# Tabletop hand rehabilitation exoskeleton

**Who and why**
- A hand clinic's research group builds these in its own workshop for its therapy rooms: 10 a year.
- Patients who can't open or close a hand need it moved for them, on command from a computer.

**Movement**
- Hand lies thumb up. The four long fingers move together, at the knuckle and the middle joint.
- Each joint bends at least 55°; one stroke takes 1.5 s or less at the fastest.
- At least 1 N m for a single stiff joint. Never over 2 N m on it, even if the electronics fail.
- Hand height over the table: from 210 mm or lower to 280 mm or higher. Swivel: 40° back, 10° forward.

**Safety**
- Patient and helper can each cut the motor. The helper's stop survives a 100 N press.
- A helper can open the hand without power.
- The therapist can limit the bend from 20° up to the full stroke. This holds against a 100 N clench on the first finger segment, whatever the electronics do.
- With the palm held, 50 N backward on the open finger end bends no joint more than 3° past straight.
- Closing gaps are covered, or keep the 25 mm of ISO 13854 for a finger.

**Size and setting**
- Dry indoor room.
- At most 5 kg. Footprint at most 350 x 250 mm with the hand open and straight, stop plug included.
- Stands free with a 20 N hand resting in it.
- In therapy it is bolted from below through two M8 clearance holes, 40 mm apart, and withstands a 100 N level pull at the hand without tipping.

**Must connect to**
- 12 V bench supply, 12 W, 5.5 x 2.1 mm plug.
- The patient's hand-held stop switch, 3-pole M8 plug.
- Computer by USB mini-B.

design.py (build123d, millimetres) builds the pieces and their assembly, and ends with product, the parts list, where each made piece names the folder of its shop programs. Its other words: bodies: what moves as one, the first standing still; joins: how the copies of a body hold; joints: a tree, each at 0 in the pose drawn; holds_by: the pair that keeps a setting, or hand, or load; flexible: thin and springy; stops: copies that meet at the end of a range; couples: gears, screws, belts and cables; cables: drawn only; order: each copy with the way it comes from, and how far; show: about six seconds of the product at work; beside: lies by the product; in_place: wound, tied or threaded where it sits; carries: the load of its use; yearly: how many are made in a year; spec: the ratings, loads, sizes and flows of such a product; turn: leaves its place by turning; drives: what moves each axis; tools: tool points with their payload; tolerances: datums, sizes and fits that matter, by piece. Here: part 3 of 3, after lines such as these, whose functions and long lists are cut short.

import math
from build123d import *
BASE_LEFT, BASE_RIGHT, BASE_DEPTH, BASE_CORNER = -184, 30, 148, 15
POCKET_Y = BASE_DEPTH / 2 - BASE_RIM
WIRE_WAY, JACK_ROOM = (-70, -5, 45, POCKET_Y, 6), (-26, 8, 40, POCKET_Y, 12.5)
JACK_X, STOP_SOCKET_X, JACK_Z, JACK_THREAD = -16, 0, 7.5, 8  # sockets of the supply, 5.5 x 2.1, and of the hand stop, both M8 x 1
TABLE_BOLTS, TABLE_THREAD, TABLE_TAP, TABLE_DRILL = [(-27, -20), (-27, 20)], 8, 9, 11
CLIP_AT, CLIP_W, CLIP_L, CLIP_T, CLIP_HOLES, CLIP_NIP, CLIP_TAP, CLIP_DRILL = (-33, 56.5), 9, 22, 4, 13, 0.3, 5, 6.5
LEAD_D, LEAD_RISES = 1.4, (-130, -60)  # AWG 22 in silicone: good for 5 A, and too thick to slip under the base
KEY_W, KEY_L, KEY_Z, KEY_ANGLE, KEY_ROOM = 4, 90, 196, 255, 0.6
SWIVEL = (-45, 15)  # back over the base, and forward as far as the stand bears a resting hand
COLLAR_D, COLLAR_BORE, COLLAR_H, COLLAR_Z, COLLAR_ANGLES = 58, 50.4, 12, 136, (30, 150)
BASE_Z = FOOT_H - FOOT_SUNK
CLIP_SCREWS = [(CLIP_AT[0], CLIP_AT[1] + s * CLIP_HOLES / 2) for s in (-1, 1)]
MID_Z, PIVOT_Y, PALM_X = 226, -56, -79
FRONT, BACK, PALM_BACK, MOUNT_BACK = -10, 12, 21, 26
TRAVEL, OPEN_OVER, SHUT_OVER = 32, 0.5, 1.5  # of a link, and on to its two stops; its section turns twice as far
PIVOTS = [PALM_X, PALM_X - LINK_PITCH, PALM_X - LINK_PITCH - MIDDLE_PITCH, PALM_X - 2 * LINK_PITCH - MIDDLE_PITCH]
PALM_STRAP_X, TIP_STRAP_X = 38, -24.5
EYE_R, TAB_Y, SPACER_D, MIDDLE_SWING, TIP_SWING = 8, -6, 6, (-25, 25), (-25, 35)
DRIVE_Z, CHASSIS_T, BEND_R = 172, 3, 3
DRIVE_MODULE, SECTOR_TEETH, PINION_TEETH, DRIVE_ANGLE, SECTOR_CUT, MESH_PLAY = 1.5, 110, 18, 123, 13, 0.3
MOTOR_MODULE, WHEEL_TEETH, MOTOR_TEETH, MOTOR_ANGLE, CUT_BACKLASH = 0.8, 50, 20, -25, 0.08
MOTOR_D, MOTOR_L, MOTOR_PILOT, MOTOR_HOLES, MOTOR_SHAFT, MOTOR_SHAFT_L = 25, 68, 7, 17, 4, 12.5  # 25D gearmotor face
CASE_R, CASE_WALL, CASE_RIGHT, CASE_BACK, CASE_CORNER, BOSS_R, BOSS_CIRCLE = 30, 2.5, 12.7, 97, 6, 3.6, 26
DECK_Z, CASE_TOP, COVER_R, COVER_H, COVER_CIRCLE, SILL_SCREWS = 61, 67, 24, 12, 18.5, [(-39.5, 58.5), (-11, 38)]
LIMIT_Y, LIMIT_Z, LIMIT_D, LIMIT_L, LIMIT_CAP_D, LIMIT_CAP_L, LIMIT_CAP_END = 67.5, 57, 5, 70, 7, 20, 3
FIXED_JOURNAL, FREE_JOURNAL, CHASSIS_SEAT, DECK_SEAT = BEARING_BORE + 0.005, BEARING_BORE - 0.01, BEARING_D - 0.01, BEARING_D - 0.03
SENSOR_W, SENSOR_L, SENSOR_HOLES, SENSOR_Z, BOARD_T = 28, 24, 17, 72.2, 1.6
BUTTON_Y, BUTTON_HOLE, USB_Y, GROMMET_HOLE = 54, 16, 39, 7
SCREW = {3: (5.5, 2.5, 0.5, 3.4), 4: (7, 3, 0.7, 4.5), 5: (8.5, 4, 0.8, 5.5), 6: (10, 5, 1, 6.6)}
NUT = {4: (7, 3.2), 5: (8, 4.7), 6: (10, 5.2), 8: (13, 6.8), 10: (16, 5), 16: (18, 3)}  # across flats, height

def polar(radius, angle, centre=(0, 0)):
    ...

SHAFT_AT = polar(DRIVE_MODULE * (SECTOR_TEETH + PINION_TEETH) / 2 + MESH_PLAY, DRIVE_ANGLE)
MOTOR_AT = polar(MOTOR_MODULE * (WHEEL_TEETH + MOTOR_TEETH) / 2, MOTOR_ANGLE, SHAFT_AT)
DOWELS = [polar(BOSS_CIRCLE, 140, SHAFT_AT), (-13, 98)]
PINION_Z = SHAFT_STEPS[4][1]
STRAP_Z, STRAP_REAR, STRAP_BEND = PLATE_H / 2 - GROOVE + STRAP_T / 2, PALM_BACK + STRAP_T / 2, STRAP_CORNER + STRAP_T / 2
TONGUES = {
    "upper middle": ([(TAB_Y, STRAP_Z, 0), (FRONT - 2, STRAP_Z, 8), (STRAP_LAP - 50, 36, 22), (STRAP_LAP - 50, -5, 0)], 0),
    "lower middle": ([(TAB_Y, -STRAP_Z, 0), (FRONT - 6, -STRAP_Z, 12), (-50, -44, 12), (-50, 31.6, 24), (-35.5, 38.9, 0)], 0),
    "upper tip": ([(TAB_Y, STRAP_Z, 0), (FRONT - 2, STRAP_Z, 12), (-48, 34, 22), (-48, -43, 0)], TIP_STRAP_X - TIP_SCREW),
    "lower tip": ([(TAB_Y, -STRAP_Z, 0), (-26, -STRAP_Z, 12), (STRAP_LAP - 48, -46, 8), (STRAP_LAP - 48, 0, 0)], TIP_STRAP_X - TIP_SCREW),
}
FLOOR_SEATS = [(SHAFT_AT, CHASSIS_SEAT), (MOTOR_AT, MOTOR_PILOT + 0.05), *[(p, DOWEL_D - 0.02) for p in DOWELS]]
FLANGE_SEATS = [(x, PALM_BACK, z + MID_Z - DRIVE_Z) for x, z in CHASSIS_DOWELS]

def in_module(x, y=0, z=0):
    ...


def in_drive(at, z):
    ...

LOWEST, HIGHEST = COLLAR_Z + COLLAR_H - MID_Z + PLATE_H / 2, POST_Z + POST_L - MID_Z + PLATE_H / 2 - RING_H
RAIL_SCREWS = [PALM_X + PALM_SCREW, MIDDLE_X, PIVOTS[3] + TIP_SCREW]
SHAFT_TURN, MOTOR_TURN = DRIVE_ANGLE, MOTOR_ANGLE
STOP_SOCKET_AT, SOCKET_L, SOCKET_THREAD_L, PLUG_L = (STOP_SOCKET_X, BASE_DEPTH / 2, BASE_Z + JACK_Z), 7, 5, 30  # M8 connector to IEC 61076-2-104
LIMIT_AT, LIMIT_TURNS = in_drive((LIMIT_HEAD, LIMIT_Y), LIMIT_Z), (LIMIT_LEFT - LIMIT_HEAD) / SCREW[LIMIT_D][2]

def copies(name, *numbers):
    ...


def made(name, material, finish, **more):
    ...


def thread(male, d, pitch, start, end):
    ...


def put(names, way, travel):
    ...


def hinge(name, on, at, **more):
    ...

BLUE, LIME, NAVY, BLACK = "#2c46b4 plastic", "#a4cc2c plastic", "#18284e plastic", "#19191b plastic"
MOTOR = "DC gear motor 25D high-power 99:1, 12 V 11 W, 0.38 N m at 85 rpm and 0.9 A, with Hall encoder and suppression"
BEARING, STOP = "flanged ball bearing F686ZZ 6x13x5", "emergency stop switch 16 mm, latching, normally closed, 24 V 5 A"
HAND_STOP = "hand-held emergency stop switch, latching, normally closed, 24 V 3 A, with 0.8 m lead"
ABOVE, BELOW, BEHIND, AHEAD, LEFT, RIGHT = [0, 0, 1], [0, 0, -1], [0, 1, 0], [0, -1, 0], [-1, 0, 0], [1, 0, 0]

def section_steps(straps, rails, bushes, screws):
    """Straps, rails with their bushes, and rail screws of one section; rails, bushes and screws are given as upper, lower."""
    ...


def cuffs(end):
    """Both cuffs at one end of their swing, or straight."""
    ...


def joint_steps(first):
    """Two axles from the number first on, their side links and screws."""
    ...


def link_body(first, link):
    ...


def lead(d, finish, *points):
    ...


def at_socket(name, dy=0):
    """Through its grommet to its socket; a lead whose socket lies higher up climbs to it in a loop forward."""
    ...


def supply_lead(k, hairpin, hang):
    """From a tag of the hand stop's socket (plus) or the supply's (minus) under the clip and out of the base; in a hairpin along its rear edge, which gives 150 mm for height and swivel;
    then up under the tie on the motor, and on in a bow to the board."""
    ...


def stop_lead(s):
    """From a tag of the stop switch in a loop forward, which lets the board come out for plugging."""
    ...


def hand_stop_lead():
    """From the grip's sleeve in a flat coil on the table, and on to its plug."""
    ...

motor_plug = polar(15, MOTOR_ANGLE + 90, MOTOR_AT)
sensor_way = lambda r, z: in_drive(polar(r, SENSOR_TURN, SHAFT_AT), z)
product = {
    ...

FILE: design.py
    "pieces": {
        **made("Base", "mild steel S235", "chrome", threads=[*[thread(False, JACK_THREAD, 1, (x, BASE_DEPTH / 2, JACK_Z), (x, POCKET_Y, JACK_Z)) for x in (JACK_X, STOP_SOCKET_X)],
                                                             *[thread(False, TABLE_THREAD, 1.25, (*at, 0), (*at, TABLE_TAP)) for at in TABLE_BOLTS],
                                                             *[thread(False, 3, 0.5, (*at, WIRE_WAY[-1]), (*at, WIRE_WAY[-1] + CLIP_TAP)) for at in CLIP_SCREWS]]),
        **made("Lead clip", "PETG", BLACK),
        **made("Post", "stainless steel 304", "chrome"),
        **made("Post plug", "stainless steel 304", "stainless steel"), **made("Post key", "stainless steel 304", "chrome"),
        **made("Post cap", "PETG", "#4a78d2 plastic"),
        **made("Stop collar", "aluminium 6061-T6", "aluminium"),
        **made("Post mount", "PETG", BLACK), **made("Mount sleeve", "stainless steel 304", "stainless steel"),
        **made("Palm plate", "PETG", BLUE), **made("Upper palm rail", "PETG", BLUE), **made("Lower palm rail", "PETG", BLUE),
        **made("Middle plate", "PETG", BLUE), **made("Middle rail", "PETG", LIME), **made("Gear guard", "PETG", LIME),
        **made("Tip plate", "PETG", BLUE), **made("Upper tip rail", "PETG", BLUE), **made("Lower tip rail", "PETG", BLUE),
        **made("Knuckle link", "PETG", LIME), **made("Sector rim", "PETG", LIME), **made("Distal link", "PETG", LIME), **made("Side link", "PETG", NAVY),
        **made("Axle", "hardened shaft steel", "steel"),
        **made("Palm strap", "fabric", "black fabric", flexible=True),
        **made("Upper middle strap", "fabric", "black fabric", flexible=True), **made("Lower middle strap", "fabric", "black fabric", flexible=True),
        **made("Upper tip strap", "fabric", "black fabric", flexible=True), **made("Lower tip strap", "fabric", "black fabric", flexible=True),
        **made("Chassis", "aluminium 5052-H32", "black anodised aluminium"), **made("Top bracket", "aluminium 5052-H32", "black anodised aluminium"),
        **made("Gear case", "PETG", BLUE), **made("Case sill", "PETG", BLUE), **made("Sensor cover", "PETG", BLUE),
        **made("Output shaft", "stainless steel 303", "stainless steel"),
        **made("Output pinion", "brass C360", "brass"), **made("Motor pinion", "stainless steel 303", "stainless steel"),
        **made("Clutch wheel", "brass C360", "brass"),
        **made("Clutch lining", "phenolic laminate", "#6b4423 plastic"), **made("Pressure plate", "stainless steel 304", "stainless steel"),
        **made("Control case", "PETG", BLACK), **made("Control lid", "PETG", BLACK),
        **made("Control board", "FR4", "green"), **made("Sensor board", "FR4", "green"),
        "Gearmotor": {"bought": MOTOR, "finish": "blackened steel", "material": "steel", "grams": 104,
                      "threads": [thread(False, 3, 0.5, (s * MOTOR_HOLES / 2, 0, 0), (s * MOTOR_HOLES / 2, 0, -6)) for s in (-1, 1)]},
        "Gearmotor shaft": {"bought": MOTOR, "finish": "steel", "material": "steel", "grams": 2},
        "Bearing outer ring": {"bought": BEARING, "finish": "steel", "material": "steel", "grams": 2},
        "Bearing inner ring": {"bought": BEARING, "finish": "steel", "material": "steel", "grams": 1},
        "Bush": {"bought": "flanged polymer plain bearing 8x10x30, flange 15x1", "finish": "dark grey plastic", "material": "PA6", "grams": 1.2},
        "Disc spring": {"bought": "disc spring 20x10.2x0.4, 0.9 free", "finish": "blackened steel", "material": "spring steel", "grams": 0.7},
        "Limit screw": {"bought": "knurled knob screw 20 x M5x70", "finish": "black plastic", "material": "steel", "grams": 13, "threads": [thread(True, LIMIT_D, 0.8, (0, 0, 0), (0, 0, -LIMIT_L))]},
        "Limit cap": {"bought": "silicone end cap 4.8 x 7 x 20", "finish": "black rubber", "material": "silicone", "grams": 0.5},
        "Strap spacer": {"bought": "spacer sleeve 4.3 x 6 x 2", "finish": "stainless steel", "material": "stainless steel 304", "grams": 0.2},
        "Sensor magnet": {"bought": "NdFeB disc magnet 4 x 3, magnetised across its diameter", "finish": "nickel", "material": "steel", "grams": 0.3},
        "Cable tie": {"bought": "cable tie 2.5 x 100", "finish": "black plastic", "material": "PA6", "grams": 0.3, "flexible": True},
        "Hand screw": {"bought": "star knob screw DIN 6336 32 x M8x30", "finish": "black plastic", "material": "steel", "grams": 26, "threads": [thread(True, 8, 1.25, (0, 0, 0), (0, 0, -30))]},
        "Stop switch": {"bought": STOP, "finish": "yellow plastic", "material": "PA6", "grams": 12, "threads": [thread(True, BUTTON_HOLE, 1, (0, 0, 0), (0, 0, -12))]},
        "Stop button": {"bought": STOP, "finish": "red plastic", "material": "PA6", "grams": 5},
        "Hand stop": {"bought": HAND_STOP, "finish": "yellow plastic", "material": "ABS", "grams": 50},
        "Hand stop button": {"bought": HAND_STOP, "finish": "red plastic", "material": "PA6", "grams": 5},
        "Hand stop plug": {"bought": "M8 cable plug, 3 poles, 60 V 4 A, screw locking", "finish": "black plastic", "material": "PA6", "grams": 6, "threads": [thread(True, JACK_THREAD, 1, (0, 0, 0), (0, 0, -SOCKET_THREAD_L))]},
        "Hand stop socket": {"bought": "M8 panel socket, 3 poles, 60 V 4 A, front mounting M8x1", "finish": "nickel", "material": "brass", "grams": 5,
                             "threads": [thread(True, JACK_THREAD, 1, (0, 0, 0), (0, 0, -8)), thread(False, JACK_THREAD, 1, (0, 0, SOCKET_L), (0, 0, 1))]},
        "Stop switch nut": {"bought": "panel nut M16x1", "finish": "steel", "material": "brass", "grams": 2, "threads": [thread(False, BUTTON_HOLE, 1, (0, 0, 0), (0, 0, NUT[16][1]))]},
        "Base grommet": {"bought": "silicone tube 1.5 x 3.5, cut to 8 mm", "finish": "black rubber", "material": "silicone", "grams": 0.1},
        "Case grommet": {"bought": "rubber grommet 4 x 7 x 10, for a wall of 2.4", "finish": "black rubber", "material": "rubber", "grams": 0.2},
        "Supply socket": {"bought": "JACK 5.5x2.1"}, "Foot": {"bought": "FOOT 10x3"}, "Stop buffer": {"bought": "FOOT 10x3"}, "Dowel": {"bought": "ISO2338 3x10"}, "Tail pin": {"bought": "ISO2338 5x28"},
        # Post, mount, rail, nose, axle, motor and set screws take medium thread lock, kept off the plastic. The second clutch nut locks the first.
        "Post screw": {"bought": "ISO10642 M6x25"}, "Guard screw": {"bought": "ISO10642 M3x8"}, "Clip screw": {"bought": "ISO10642 M3x8"}, "Cover screw": {"bought": "ISO10642 M3x16"},
        "Rim screw": {"bought": "ISO10642 M3x8"}, "Rim insert": {"bought": "INSERT M3x5"}, "Sill screw": {"bought": "ISO4762 M3x8"}, "Sill insert": {"bought": "INSERT M3x5"}, "Limit nut": {"bought": "ISO7040 M5"},
        "Bracket screw": {"bought": "ISO4762 M4x12"}, "Top screw": {"bought": "ISO4762 M3x8"}, "Top insert": {"bought": "INSERT M3x5"},
        "Mount screw": {"bought": "ISO4762 M6x40", "finish": "stainless steel"}, "Axle screw": {"bought": "ISO4762 M5x16", "finish": "stainless steel"}, "Rail screw": {"bought": "ISO4762 M4x40", "finish": "stainless steel"},
        "Nose screw": {"bought": "ISO4762 M4x20", "finish": "stainless steel"}, "Chassis screw": {"bought": "ISO4762 M4x12"}, "Strap screw": {"bought": "ISO4762 M4x12"}, "Strap washer": {"bought": "ISO7089 M4"},
        "Motor screw": {"bought": "ISO4762 M3x8"}, "Case screw": {"bought": "ISO4762 M3x8"}, "Lid screw": {"bought": "ISO4762 M3x8"}, "Sensor screw": {"bought": "TAPPING 2.2x6.5"},
        "Collar set screw": {"bought": "ISO4026 M4x4"}, "Link set screw": {"bought": "ISO4026 M4x8"}, "Pinion set screw": {"bought": "ISO4026 M4x5"}, "Motor set screw": {"bought": "ISO4026 M3x3"},

        "Clamp nut": {"bought": "ISO4032 M8"}, "Mount nut": {"bought": "ISO4032 M6"}, "Rail nut": {"bought": "ISO4032 M4"}, "Clutch nut": {"bought": "ISO4035 M10x1"},
        "Clamp washer": {"bought": "ISO7089 M8"}, "Mount washer": {"bought": "ISO7089 M6", "finish": "stainless steel"}, "Axle washer": {"bought": "ISO7089 M5", "finish": "blackened steel"},
        "Palm insert": {"bought": "INSERT M4x8"}, "Link insert": {"bought": "INSERT M4x6"}, "Guard insert": {"bought": "INSERT M3x5"}, "Case insert": {"bought": "INSERT M3x5"}, "Lid insert": {"bought": "INSERT M3x5"},
    },
    "bodies": {
        "stand": ["Base-1"],
        "palm": ["Post mount-1", "Hand screw-1", "Clamp washer-1", "Clamp nut-1", "Palm plate-1", "Upper palm rail-1", "Lower palm rail-1", "Palm strap-1", "Strap washer-1", "Strap screw-1",
                 *copies("Mount sleeve", 1, 2, 3, 4), *copies("Mount washer", 1, 2, 3, 4), *copies("Mount screw", 1, 2, 3, 4), *copies("Mount nut", 1, 2, 3, 4), *copies("Rail screw", 1, 2), *copies("Rail nut", 1, 2), *copies("Bush", 1, 2),
                 "Chassis-1", *copies("Palm insert", *range(1, 8)), *copies("Chassis screw", 1, 2, 3, 4), "Gearmotor-1", *copies("Motor screw", 1, 2), "Cable tie-1",
                 "Top bracket-1", *copies("Bracket screw", 1, 2), *copies("Top insert", 1, 2, 3), *copies("Top screw", 1, 2, 3),
                 *copies("Bearing outer ring", 1, 2), *copies("Dowel", *range(1, 7)), "Gear case-1",
                 "Case sill-1", *copies("Sill insert", 1, 2), *copies("Sill screw", 1, 2), "Stop buffer-1", "Limit nut-1",
                 *copies("Case screw", 1, 2, 3), *copies("Case insert", *range(1, 6)), "Sensor cover-1", *copies("Cover screw", 1, 2), "Sensor board-1",
                 *copies("Sensor screw", 1, 2), "Control case-1", *copies("Case grommet", 1, 2, 3), "Control board-1", "Control lid-1",
                 *copies("Lid insert", 1, 2, 3), *copies("Lid screw", 1, 2, 3), "Stop switch-1", "Stop button-1", "Stop switch nut-1"],
        "knuckle link": [*link_body(1, "Knuckle link-1"), "Tail pin-1", "Sector rim-1", *copies("Rim insert", 1, 2), *copies("Rim screw", 1, 2)],
        "middle section": ["Middle plate-1", *copies("Middle rail", 1, 2), *copies("Strap spacer", 1, 2), "Gear guard-1", *copies("Guard screw", 1, 2), *copies("Guard insert", 1, 2),
                           *copies("Rail screw", 3, 4), *copies("Rail nut", 3, 4), *copies("Bush", 3, 4, 5, 6)],
        "distal link": link_body(3, "Distal link-1"),
        "tip section": ["Tip plate-1", "Upper tip rail-1", "Lower tip rail-1", *copies("Strap spacer", 3, 4), *copies("Rail screw", 5, 6), *copies("Nose screw", 1, 2),
                        *copies("Rail nut", 5, 6, 7, 8), *copies("Bush", 7, 8)],
        # The clutch wheel is held by friction alone, and slips on its seat under overload
        "output shaft": ["Output shaft-1", *copies("Bearing inner ring", 1, 2), *copies("Clutch lining", 1, 2), "Clutch wheel-1", "Pressure plate-1",
                         *copies("Disc spring", 1, 2, 3), *copies("Clutch nut", 1, 2), "Output pinion-1", "Pinion set screw-1", "Sensor magnet-1"],
        "motor shaft": ["Gearmotor shaft-1", "Motor pinion-1", "Motor set screw-1"],
        "flexion stop": ["Limit screw-1", "Limit cap-1"],
        **{f"{name} strap": [f"{name.capitalize()} strap-1"] for name in TONGUES},
    },
    "joins": [
        ["Post plug-1", "Post-1", "weld"],  # TIG, round the chamfer, ground flush
        ["Post key-1", "Post-1", "weld"],  # TIG, three stitches, ground back to the key's flanks
        *[[lining, "Clutch wheel-1", "glue"] for lining in copies("Clutch lining", 1, 2)], ["Tail pin-1", "Knuckle link-1", "press"],
        *[[f"Side link-{first + k}", axle, "press"] for first in (1, 3) for k in (0, 1) for axle in copies("Axle", first, first + 1)],
        ["Post cap-1", "Post-1", "glue"], ["Sensor magnet-1", "Output shaft-1", "glue"], ["Stop buffer-1", "Gear case-1", "glue"], ["Limit cap-1", "Limit screw-1", "press"],
        ["Cable tie-1", "Gearmotor-1", "tie"], *[[tube, "Base-1", "glue"] for tube in copies("Base grommet", 1, 2)],
        *[[foot, "Base-1", "glue"] for foot in copies("Foot", 1, 2, 3, 4)],
        *[[f"Bush-{k + 1}", rail, "press"] for k, rail in enumerate(["Upper palm rail-1", "Lower palm rail-1", *copies("Middle rail", 1, 2, 1, 2), "Upper tip rail-1", "Lower tip rail-1"])],
        *[[f"Bush-{k + 1}", plate, "press"] for k, plate in enumerate(["Palm plate-1"] * 2 + ["Middle plate-1"] * 4 + ["Tip plate-1"] * 2)],
        # The knurled inserts are melted in, not pressed cold
        *[[insert, "Palm plate-1", "press"] for insert in copies("Palm insert", *range(1, 8))],
        *[[insert, "Middle plate-1", "press"] for insert in copies("Guard insert", 1, 2)],
        *[[insert, "Gear case-1", "press"] for insert in copies("Case insert", *range(1, 6)) + copies("Top insert", 1, 2)],
        *[[insert, "Case sill-1", "press"] for insert in copies("Sill insert", 1, 2)], *[[insert, "Knuckle link-1", "press"] for insert in copies("Rim insert", 1, 2)],
        *[[insert, "Control case-1", "press"] for insert in copies("Lid insert", 1, 2, 3) + ["Top insert-3"]],
        *[[f"Link insert-{k + 1}", link, "press"] for k, link in enumerate(["Knuckle link-1"] * 2 + ["Distal link-1"] * 2)],
        *[[dowel, "Chassis-1", "press"] for dowel in copies("Dowel", 1, 2, 3, 4)], *[[dowel, "Palm plate-1", "press"] for dowel in copies("Dowel", 5, 6)],
        ["Bearing outer ring-1", "Chassis-1", "press"], ["Bearing outer ring-2", "Gear case-1", "press"],
        ["Bearing inner ring-1", "Output shaft-1", "press"],  # the upper ring slides on its journal, so that the gear case lifts off
    ],
    "joints": [
        {"name": "post clamp", "type": "turn-slide", "on": "stand", "moves": "palm", "at": [0, 0, MID_Z], "axis": [0, 0, 1], "holds_by": ["Post mount-1", "Post-1"],
         "range": {"slide": [LOWEST, HIGHEST], "turn": list(SWIVEL)}},
        # The controller's range; buffer and heel stop it within 1 degree past straight, the flexion stop 1.5 past the fist at the most
        hinge("knuckle link", "palm", in_module(PIVOTS[0]), range=[0, TRAVEL]),
        hinge("middle section", "knuckle link", in_module(PIVOTS[1]), range=[0, TRAVEL]),
        hinge("distal link", "middle section", in_module(PIVOTS[2]), range=[0, TRAVEL]),
        hinge("tip section", "distal link", in_module(PIVOTS[3]), range=[0, TRAVEL]),
        hinge("output shaft", "palm", in_drive(SHAFT_AT, PINION_Z)),
        hinge("motor shaft", "palm", in_drive(MOTOR_AT, 0)),
        # Set for each patient, to end the bend of both joints anywhere from 67 down to 15 degrees; the nut's nylon ring keeps it set
        {"name": "flexion stop", "type": "screw", "on": "palm", "moves": "flexion stop", "at": list(LIMIT_AT), "axis": RIGHT, "pitch": SCREW[LIMIT_D][2], "range": [0, 360 * LIMIT_TURNS],
         "holds_by": ["Limit nut-1", "Limit screw-1"]},
        # Closed on each other round the fingers, a cuff's two tongues swing as one
        *[hinge(f"{side} {section} strap", f"{section} section", in_module(x, 0, s * STRAP_Z), range=list(swing))
          for section, x, swing in zip(("middle", "tip"), RAIL_SCREWS[1:], (MIDDLE_SWING, TIP_SWING)) for side, s in (("upper", 1), ("lower", -1))],
    ],
    "stops": [{"joint": "post clamp.slide", "at": LOWEST, "between": ["Post mount-1", "Stop collar-1"]}, {"joint": "post clamp.slide", "at": HIGHEST, "between": ["Post mount-1", "Post cap-1"]},
              *[{"joint": "post clamp.turn", "at": angle, "between": ["Post mount-1", "Post key-1"]} for angle in SWIVEL],
              {"joint": "flexion stop", "at": 0, "between": ["Limit cap-1", "Gear case-1"]}, {"joint": "flexion stop", "at": 360 * LIMIT_TURNS, "between": ["Limit screw-1", "Gear case-1"]}],
    "couples": [
        {"follows": "middle section", "drive": "knuckle link", "ratio": 1, "between": ["Middle rail-1", "Upper palm rail-1"]},
        {"follows": "distal link", "drive": "middle section", "ratio": 1, "between": ["Distal link-1", "Tail pin-1"]},
        {"follows": "tip section", "drive": "distal link", "ratio": 1, "between": ["Upper tip rail-1", "Middle rail-1"]},
        {"follows": "output shaft", "drive": "knuckle link", "ratio": -SECTOR_TEETH / PINION_TEETH, "between": ["Output pinion-1", "Knuckle link-1"]},
        {"follows": "motor shaft", "drive": "output shaft", "ratio": -WHEEL_TEETH / MOTOR_TEETH, "between": ["Motor pinion-1", "Clutch wheel-1"]},
    ],
    # Both joints turn twice as far as the link and share its torque, so a single stiff joint gets half of it. The trimmer limits the motor to between 0.2 and 0.53 A:
    # 0.6 to 2.4 N m at the link, 0.3 to 1.2 on one joint. Whatever the electrics do, the clutch slips at 3 N m: 1.5 on one joint, or 33 N in the middle cuff.
    # The knuckle lies on the first joint. The tip cuff takes the ends of long fingers only; for shorter ones the tip plate is a rest.
    "drives": [{"joint": "knuckle link", "by": ["Gearmotor-1", "Gearmotor shaft-1"], "rated": 2.4, "peak": 3, "speed": 32, "brake": False}],
    "beside": ["Hand stop-1", "Hand stop button-1"],
    "tools": [{"on": "Tip plate-1", "at": list(in_module(PIVOTS[3] + TIP_STRAP_X, FRONT)), "payload_kg": 0.3}],
    "carries": [{"on": ["Palm plate-1", "Middle plate-1"], "newtons": 20}],
    # Rails: 12 V from the bench supply, which limits it to 2 A, by the base's socket, through the patient's hand stop, and by two leads to J1, fuse and diode;
    # 5 V 0.1 A from the controller module. With the hand stop pressed or unplugged, nothing reaches the motor.
    # Motor rail: 12 V through the helper's stop switch (J4, two leads) and the shunt to the DRV8871 bridge, whose limit the trimmer sets.
    # Gearmotor and its Hall encoder: bridge and inputs D2, D3, by the six-core cable to J2.
    # MT6701 angle sensor: 5 V and input A0, by the three-core cable to J3. Computer: the module's USB socket. There is no brake and no fan.
    "cables": [
        supply_lead(0, -176, [((-131, 58, 38), (0, -1, 1)), ((-132, 25, 72), (0.3, -1, 1))]),
        supply_lead(1, -130, [((-82, 47, 51), (-0.8, -1, 1)), ((-103, 16, 80), (-0.3, -1, 1))]),
        lead(LEAD_D, "red plastic", ("stand", (JACK_X + 2, BASE_DEPTH / 2 - 13, BASE_Z + JACK_Z), (1, -1, 0)), ("stand", (STOP_SOCKET_X - 2, BASE_DEPTH / 2 - 13, BASE_Z + JACK_Z), (1, 1, 0))),
        hand_stop_lead(),
        lead(3.8, "black rubber", ("palm", in_drive(motor_plug, -62), (*polar(1, MOTOR_ANGLE + 90), 0)), ("palm", in_drive((motor_plug[0] + 5, motor_plug[1] + 16), -44), ABOVE),
             ("palm", in_drive((-11, 94), -27), (0.5, -0.3, 1)), *at_socket("motor")),
        lead(3, "black rubber", ("palm", sensor_way(SENSOR_W / 2, SENSOR_Z - 3.2), BEHIND), ("palm", sensor_way(COVER_R + 3, CASE_TOP + 1.9), BEHIND), ("palm", sensor_way(CASE_R + 11, CASE_TOP - 13), BELOW),
             ("palm", in_drive((-28, 114), 8), (0.8, -0.4, -1)), ("palm", in_drive((-10, 98), -6), (0.8, -1, -0.1)), *at_socket("sensor")),
        stop_lead(-1), stop_lead(1),
    ],
    # Leads come finished, with plugs and grommets. The sensor is plugged in before its cover closes, the control board before it slides home. The clutch is set on the bench.
    "order": [
        {"group": "post", "steps": [{"put": ["Post-1"]}, put("Post plug-1", BELOW, 25), put("Post key-1", [*polar(1, KEY_ANGLE), 0], 10)]},
        {"group": "column", "steps": [{"put": ["@post"]}, put("Stop collar-1", BELOW, 150), *[put(f"Collar set screw-{k + 1}", [*polar(1, a), 0], 10) for k, a in enumerate(COLLAR_ANGLES)]]},
        {"put": ["Base-1"]}, put("@column", ABOVE, 20), put(copies("Post screw", 1, 2, 3), BELOW, 40), put(copies("Foot", 1, 2, 3, 4), BELOW, 10),
        put(["Supply socket-1", "Hand stop socket-1"], BEHIND, 20), put(copies("Base grommet", 1, 2), BEHIND, 12), put("Lead clip-1", BELOW, 12), put(copies("Clip screw", 1, 2), BELOW, 15),
        {"group": "distal", "steps": [{"put": ["Distal link-1"]}, put(copies("Link insert", 3, 4), BEHIND, 10)]},
        {"group": "links", "steps": [{"put": ["Knuckle link-1"]}, put(copies("Link insert", 1, 2), BEHIND, 10), put(copies("Rim insert", 1, 2), ABOVE, 12), put("Tail pin-1", ABOVE, 30), put("@distal", ABOVE, 30)]},
        {"group": "middle", "steps": [
            {"put": ["Middle plate-1"]}, put(copies("Guard insert", 1, 2), AHEAD, 15), put(copies("Rail nut", 3, 4), AHEAD, 20),
            put("@links", RIGHT, 120), put("Gear guard-1", AHEAD, 10), put(copies("Guard screw", 1, 2), AHEAD, 15),
            put("Strap spacer-1", ABOVE, 5), put("Strap spacer-2", BELOW, 5),
            *section_steps(["Upper middle strap-1", "Lower middle strap-1"], copies("Middle rail", 1, 2), (copies("Bush", 3, 5), copies("Bush", 4, 6)), copies("Rail screw", 3, 4))]},
        {"group": "tip", "steps": [
            {"put": ["Tip plate-1"]}, put(copies("Rail nut", 5, 6, 7, 8), AHEAD, 20), put("Strap spacer-3", ABOVE, 5), put("Strap spacer-4", BELOW, 5),
            *section_steps(["Lower tip strap-1", "Upper tip strap-1"], ("Upper tip rail-1", "Lower tip rail-1"), copies("Bush", 7, 8), (["Rail screw-5", "Nose screw-1"], ["Rail screw-6", "Nose screw-2"]))]},
        {"group": "wheel", "steps": [{"put": ["Clutch wheel-1"]}, put("Clutch lining-1", BELOW, 5), put("Clutch lining-2", ABOVE, 5)]},
        {"group": "clutch", "steps": [
            {"put": ["Output shaft-1"]}, *[put(name, ABOVE, 60) for name in ("@wheel", "Pressure plate-1", *copies("Disc spring", 1, 2, 3), *copies("Clutch nut", 1, 2), "Sensor magnet-1")]]},
        {"group": "sill", "steps": [{"put": ["Case sill-1"]}, put(copies("Sill insert", 1, 2), BELOW, 10)]},
        {"group": "drive", "steps": [
            {"put": ["Chassis-1"]}, put(copies("Dowel", 1, 2), ABOVE, 12), put(["Bearing outer ring-1", "Bearing inner ring-1"], ABOVE, 40),
            put(["Gearmotor-1", "Gearmotor shaft-1"], BELOW, 20), put(copies("Motor screw", 1, 2), ABOVE, 40), put("Motor pinion-1", ABOVE, 40),
            put("Motor set screw-1", [*polar(1, MOTOR_TURN), 0], 10), put("@clutch", ABOVE, 40), put("@sill", ABOVE, 70), put(copies("Sill screw", 1, 2), BELOW, 12)]},
        {"group": "case", "steps": [
            {"put": ["Gear case-1"]}, put(copies("Case insert", 1, 2, 3), BELOW, 10), put(copies("Case insert", 4, 5) + copies("Top insert", 1, 2), ABOVE, 10),
            put(["Bearing outer ring-2", "Bearing inner ring-2"], BELOW, 70), put("Stop buffer-1", LEFT, 10),
            put("Limit nut-1", BELOW, 60), put("Limit screw-1", LEFT, 50), put("Limit cap-1", RIGHT, 20)]},
        {"group": "sensor", "steps": [{"put": ["Sensor cover-1"]}, put("Sensor board-1", BELOW, 15), put(copies("Sensor screw", 1, 2), BELOW, 15)]},
        {"group": "box", "steps": [{"put": ["Control case-1"]}, put(copies("Lid insert", 1, 2, 3), BEHIND, 10), put("Top insert-3", ABOVE, 10)]},
        {"group": "module", "steps": [
            {"put": ["Palm plate-1"]}, put(copies("Palm insert", *range(1, 8)), BEHIND, 12), put("Dowel-5", ABOVE, 10), put("Dowel-6", BELOW, 10), put("Post mount-1", RIGHT, 40),
            put([*copies("Rail nut", 1, 2), *copies("Mount nut", 1, 2, 3, 4)], AHEAD, 30), put("Clamp nut-1", LEFT, 20),
            *section_steps(["Palm strap-1"], ("Upper palm rail-1", "Lower palm rail-1"), (["Bush-1", *copies("Mount sleeve", 1, 3)], ["Bush-2", *copies("Mount sleeve", 2, 4)]),
                           copies("Rail screw", 1, 2)),
            *[put(copies(name, k, k + 2), way, 50) for k, way in ((1, ABOVE), (2, BELOW)) for name in ("Mount washer", "Mount screw")],
            put("Strap washer-1", BEHIND, 10), put("Strap screw-1", BEHIND, 20),
            put("@middle", LEFT, 70), *joint_steps(1), put("@tip", LEFT, 40), *joint_steps(3),
            put("@drive", BELOW, 110), put(copies("Dowel", 3, 4), BEHIND, 12), put(copies("Chassis screw", 1, 2), BEHIND, 20),
            put("Output pinion-1", ABOVE, 40), put("Pinion set screw-1", [*polar(1, SHAFT_TURN), 0], 12), put("Sector rim-1", ABOVE, 30), put(copies("Rim screw", 1, 2), ABOVE, 15),
            put("@case", ABOVE, 120), put(copies("Case screw", 1, 2, 3), BELOW, 12), put("@sensor", ABOVE, 60), put(copies("Cover screw", 1, 2), ABOVE, 25),
            put("@box", BEHIND, 90), put(copies("Chassis screw", 3, 4), BEHIND, 90),
            put("Top bracket-1", ABOVE, 60), put(copies("Bracket screw", 1, 2), BEHIND, 20), put(copies("Top screw", 1, 2, 3), ABOVE, 12),
            put("Stop switch nut-1", BEHIND, 40), put(["Stop switch-1", "Stop button-1"], ABOVE, 40),
            put("Control board-1", BEHIND, 80), put(copies("Case grommet", 1, 2, 3), BEHIND, 25), put("Control lid-1", BEHIND, 20), put(copies("Lid screw", 1, 2, 3), BEHIND, 12),
            {"put": ["Cable tie-1"], "in_place": "tied"}, put("Clamp washer-1", RIGHT, 30), put("Hand screw-1", RIGHT, 40)]},
        put("@module", ABOVE, 240), put("Post cap-1", ABOVE, 20), put("Hand stop plug-1", BEHIND, 15), put(["Hand stop-1", "Hand stop button-1"], ABOVE, 20),
    ],
    "show": [
        {"move": {"post clamp.slide": 25, "post clamp.turn": 15, **cuffs(1)}, "seconds": 1},
        *[{"move": {"knuckle link": angle, **cuffs(end)}, "seconds": 1.4} for angle, end in ((TRAVEL, 0), (0, 1), (TRAVEL, 0))],
        {"move": {"knuckle link": 0, "post clamp.slide": 0, "post clamp.turn": 0, **cuffs(None)}, "seconds": 1.4},
    ],
    "tolerances": {
        "Chassis": {"general": "ISO 2768-mK", "datums": [[*polar(10, 90, SHAFT_AT), CHASSIS_T], [*SHAFT_AT, CHASSIS_T / 2], [*DOWELS[1], CHASSIS_T / 2]],
                    "features": [{"at": [*at, CHASSIS_T / 2], "size": "H7", "position": 0.06} for at, _ in FLOOR_SEATS]
                    + [{"at": [x, y + CHASSIS_T / 2, z], "size": "H7", "position": 0.06} for x, y, z in FLANGE_SEATS]},
        "Output shaft": {"general": "ISO 2768-fH", "features": [{"at": [0, FIXED_JOURNAL / 2, 1.5], "size": "js5", "ra": 0.4}, {"at": [0, FREE_JOURNAL / 2, DECK_Z + 2], "size": "h6", "ra": 0.4}]},
    },
    "spec": {"grams": 4000, "volts": 12, "watts": 12, "mates": [["Base-1", "M8"]],
             "loads": [{"on": "Tip plate-1", "newtons": 50, "way": BEHIND, "at": list(in_module(PIVOTS[3] + TIP_STRAP_X, FRONT))}, {"on": "Stop button-1", "newtons": 100, "way": BELOW}]},
}
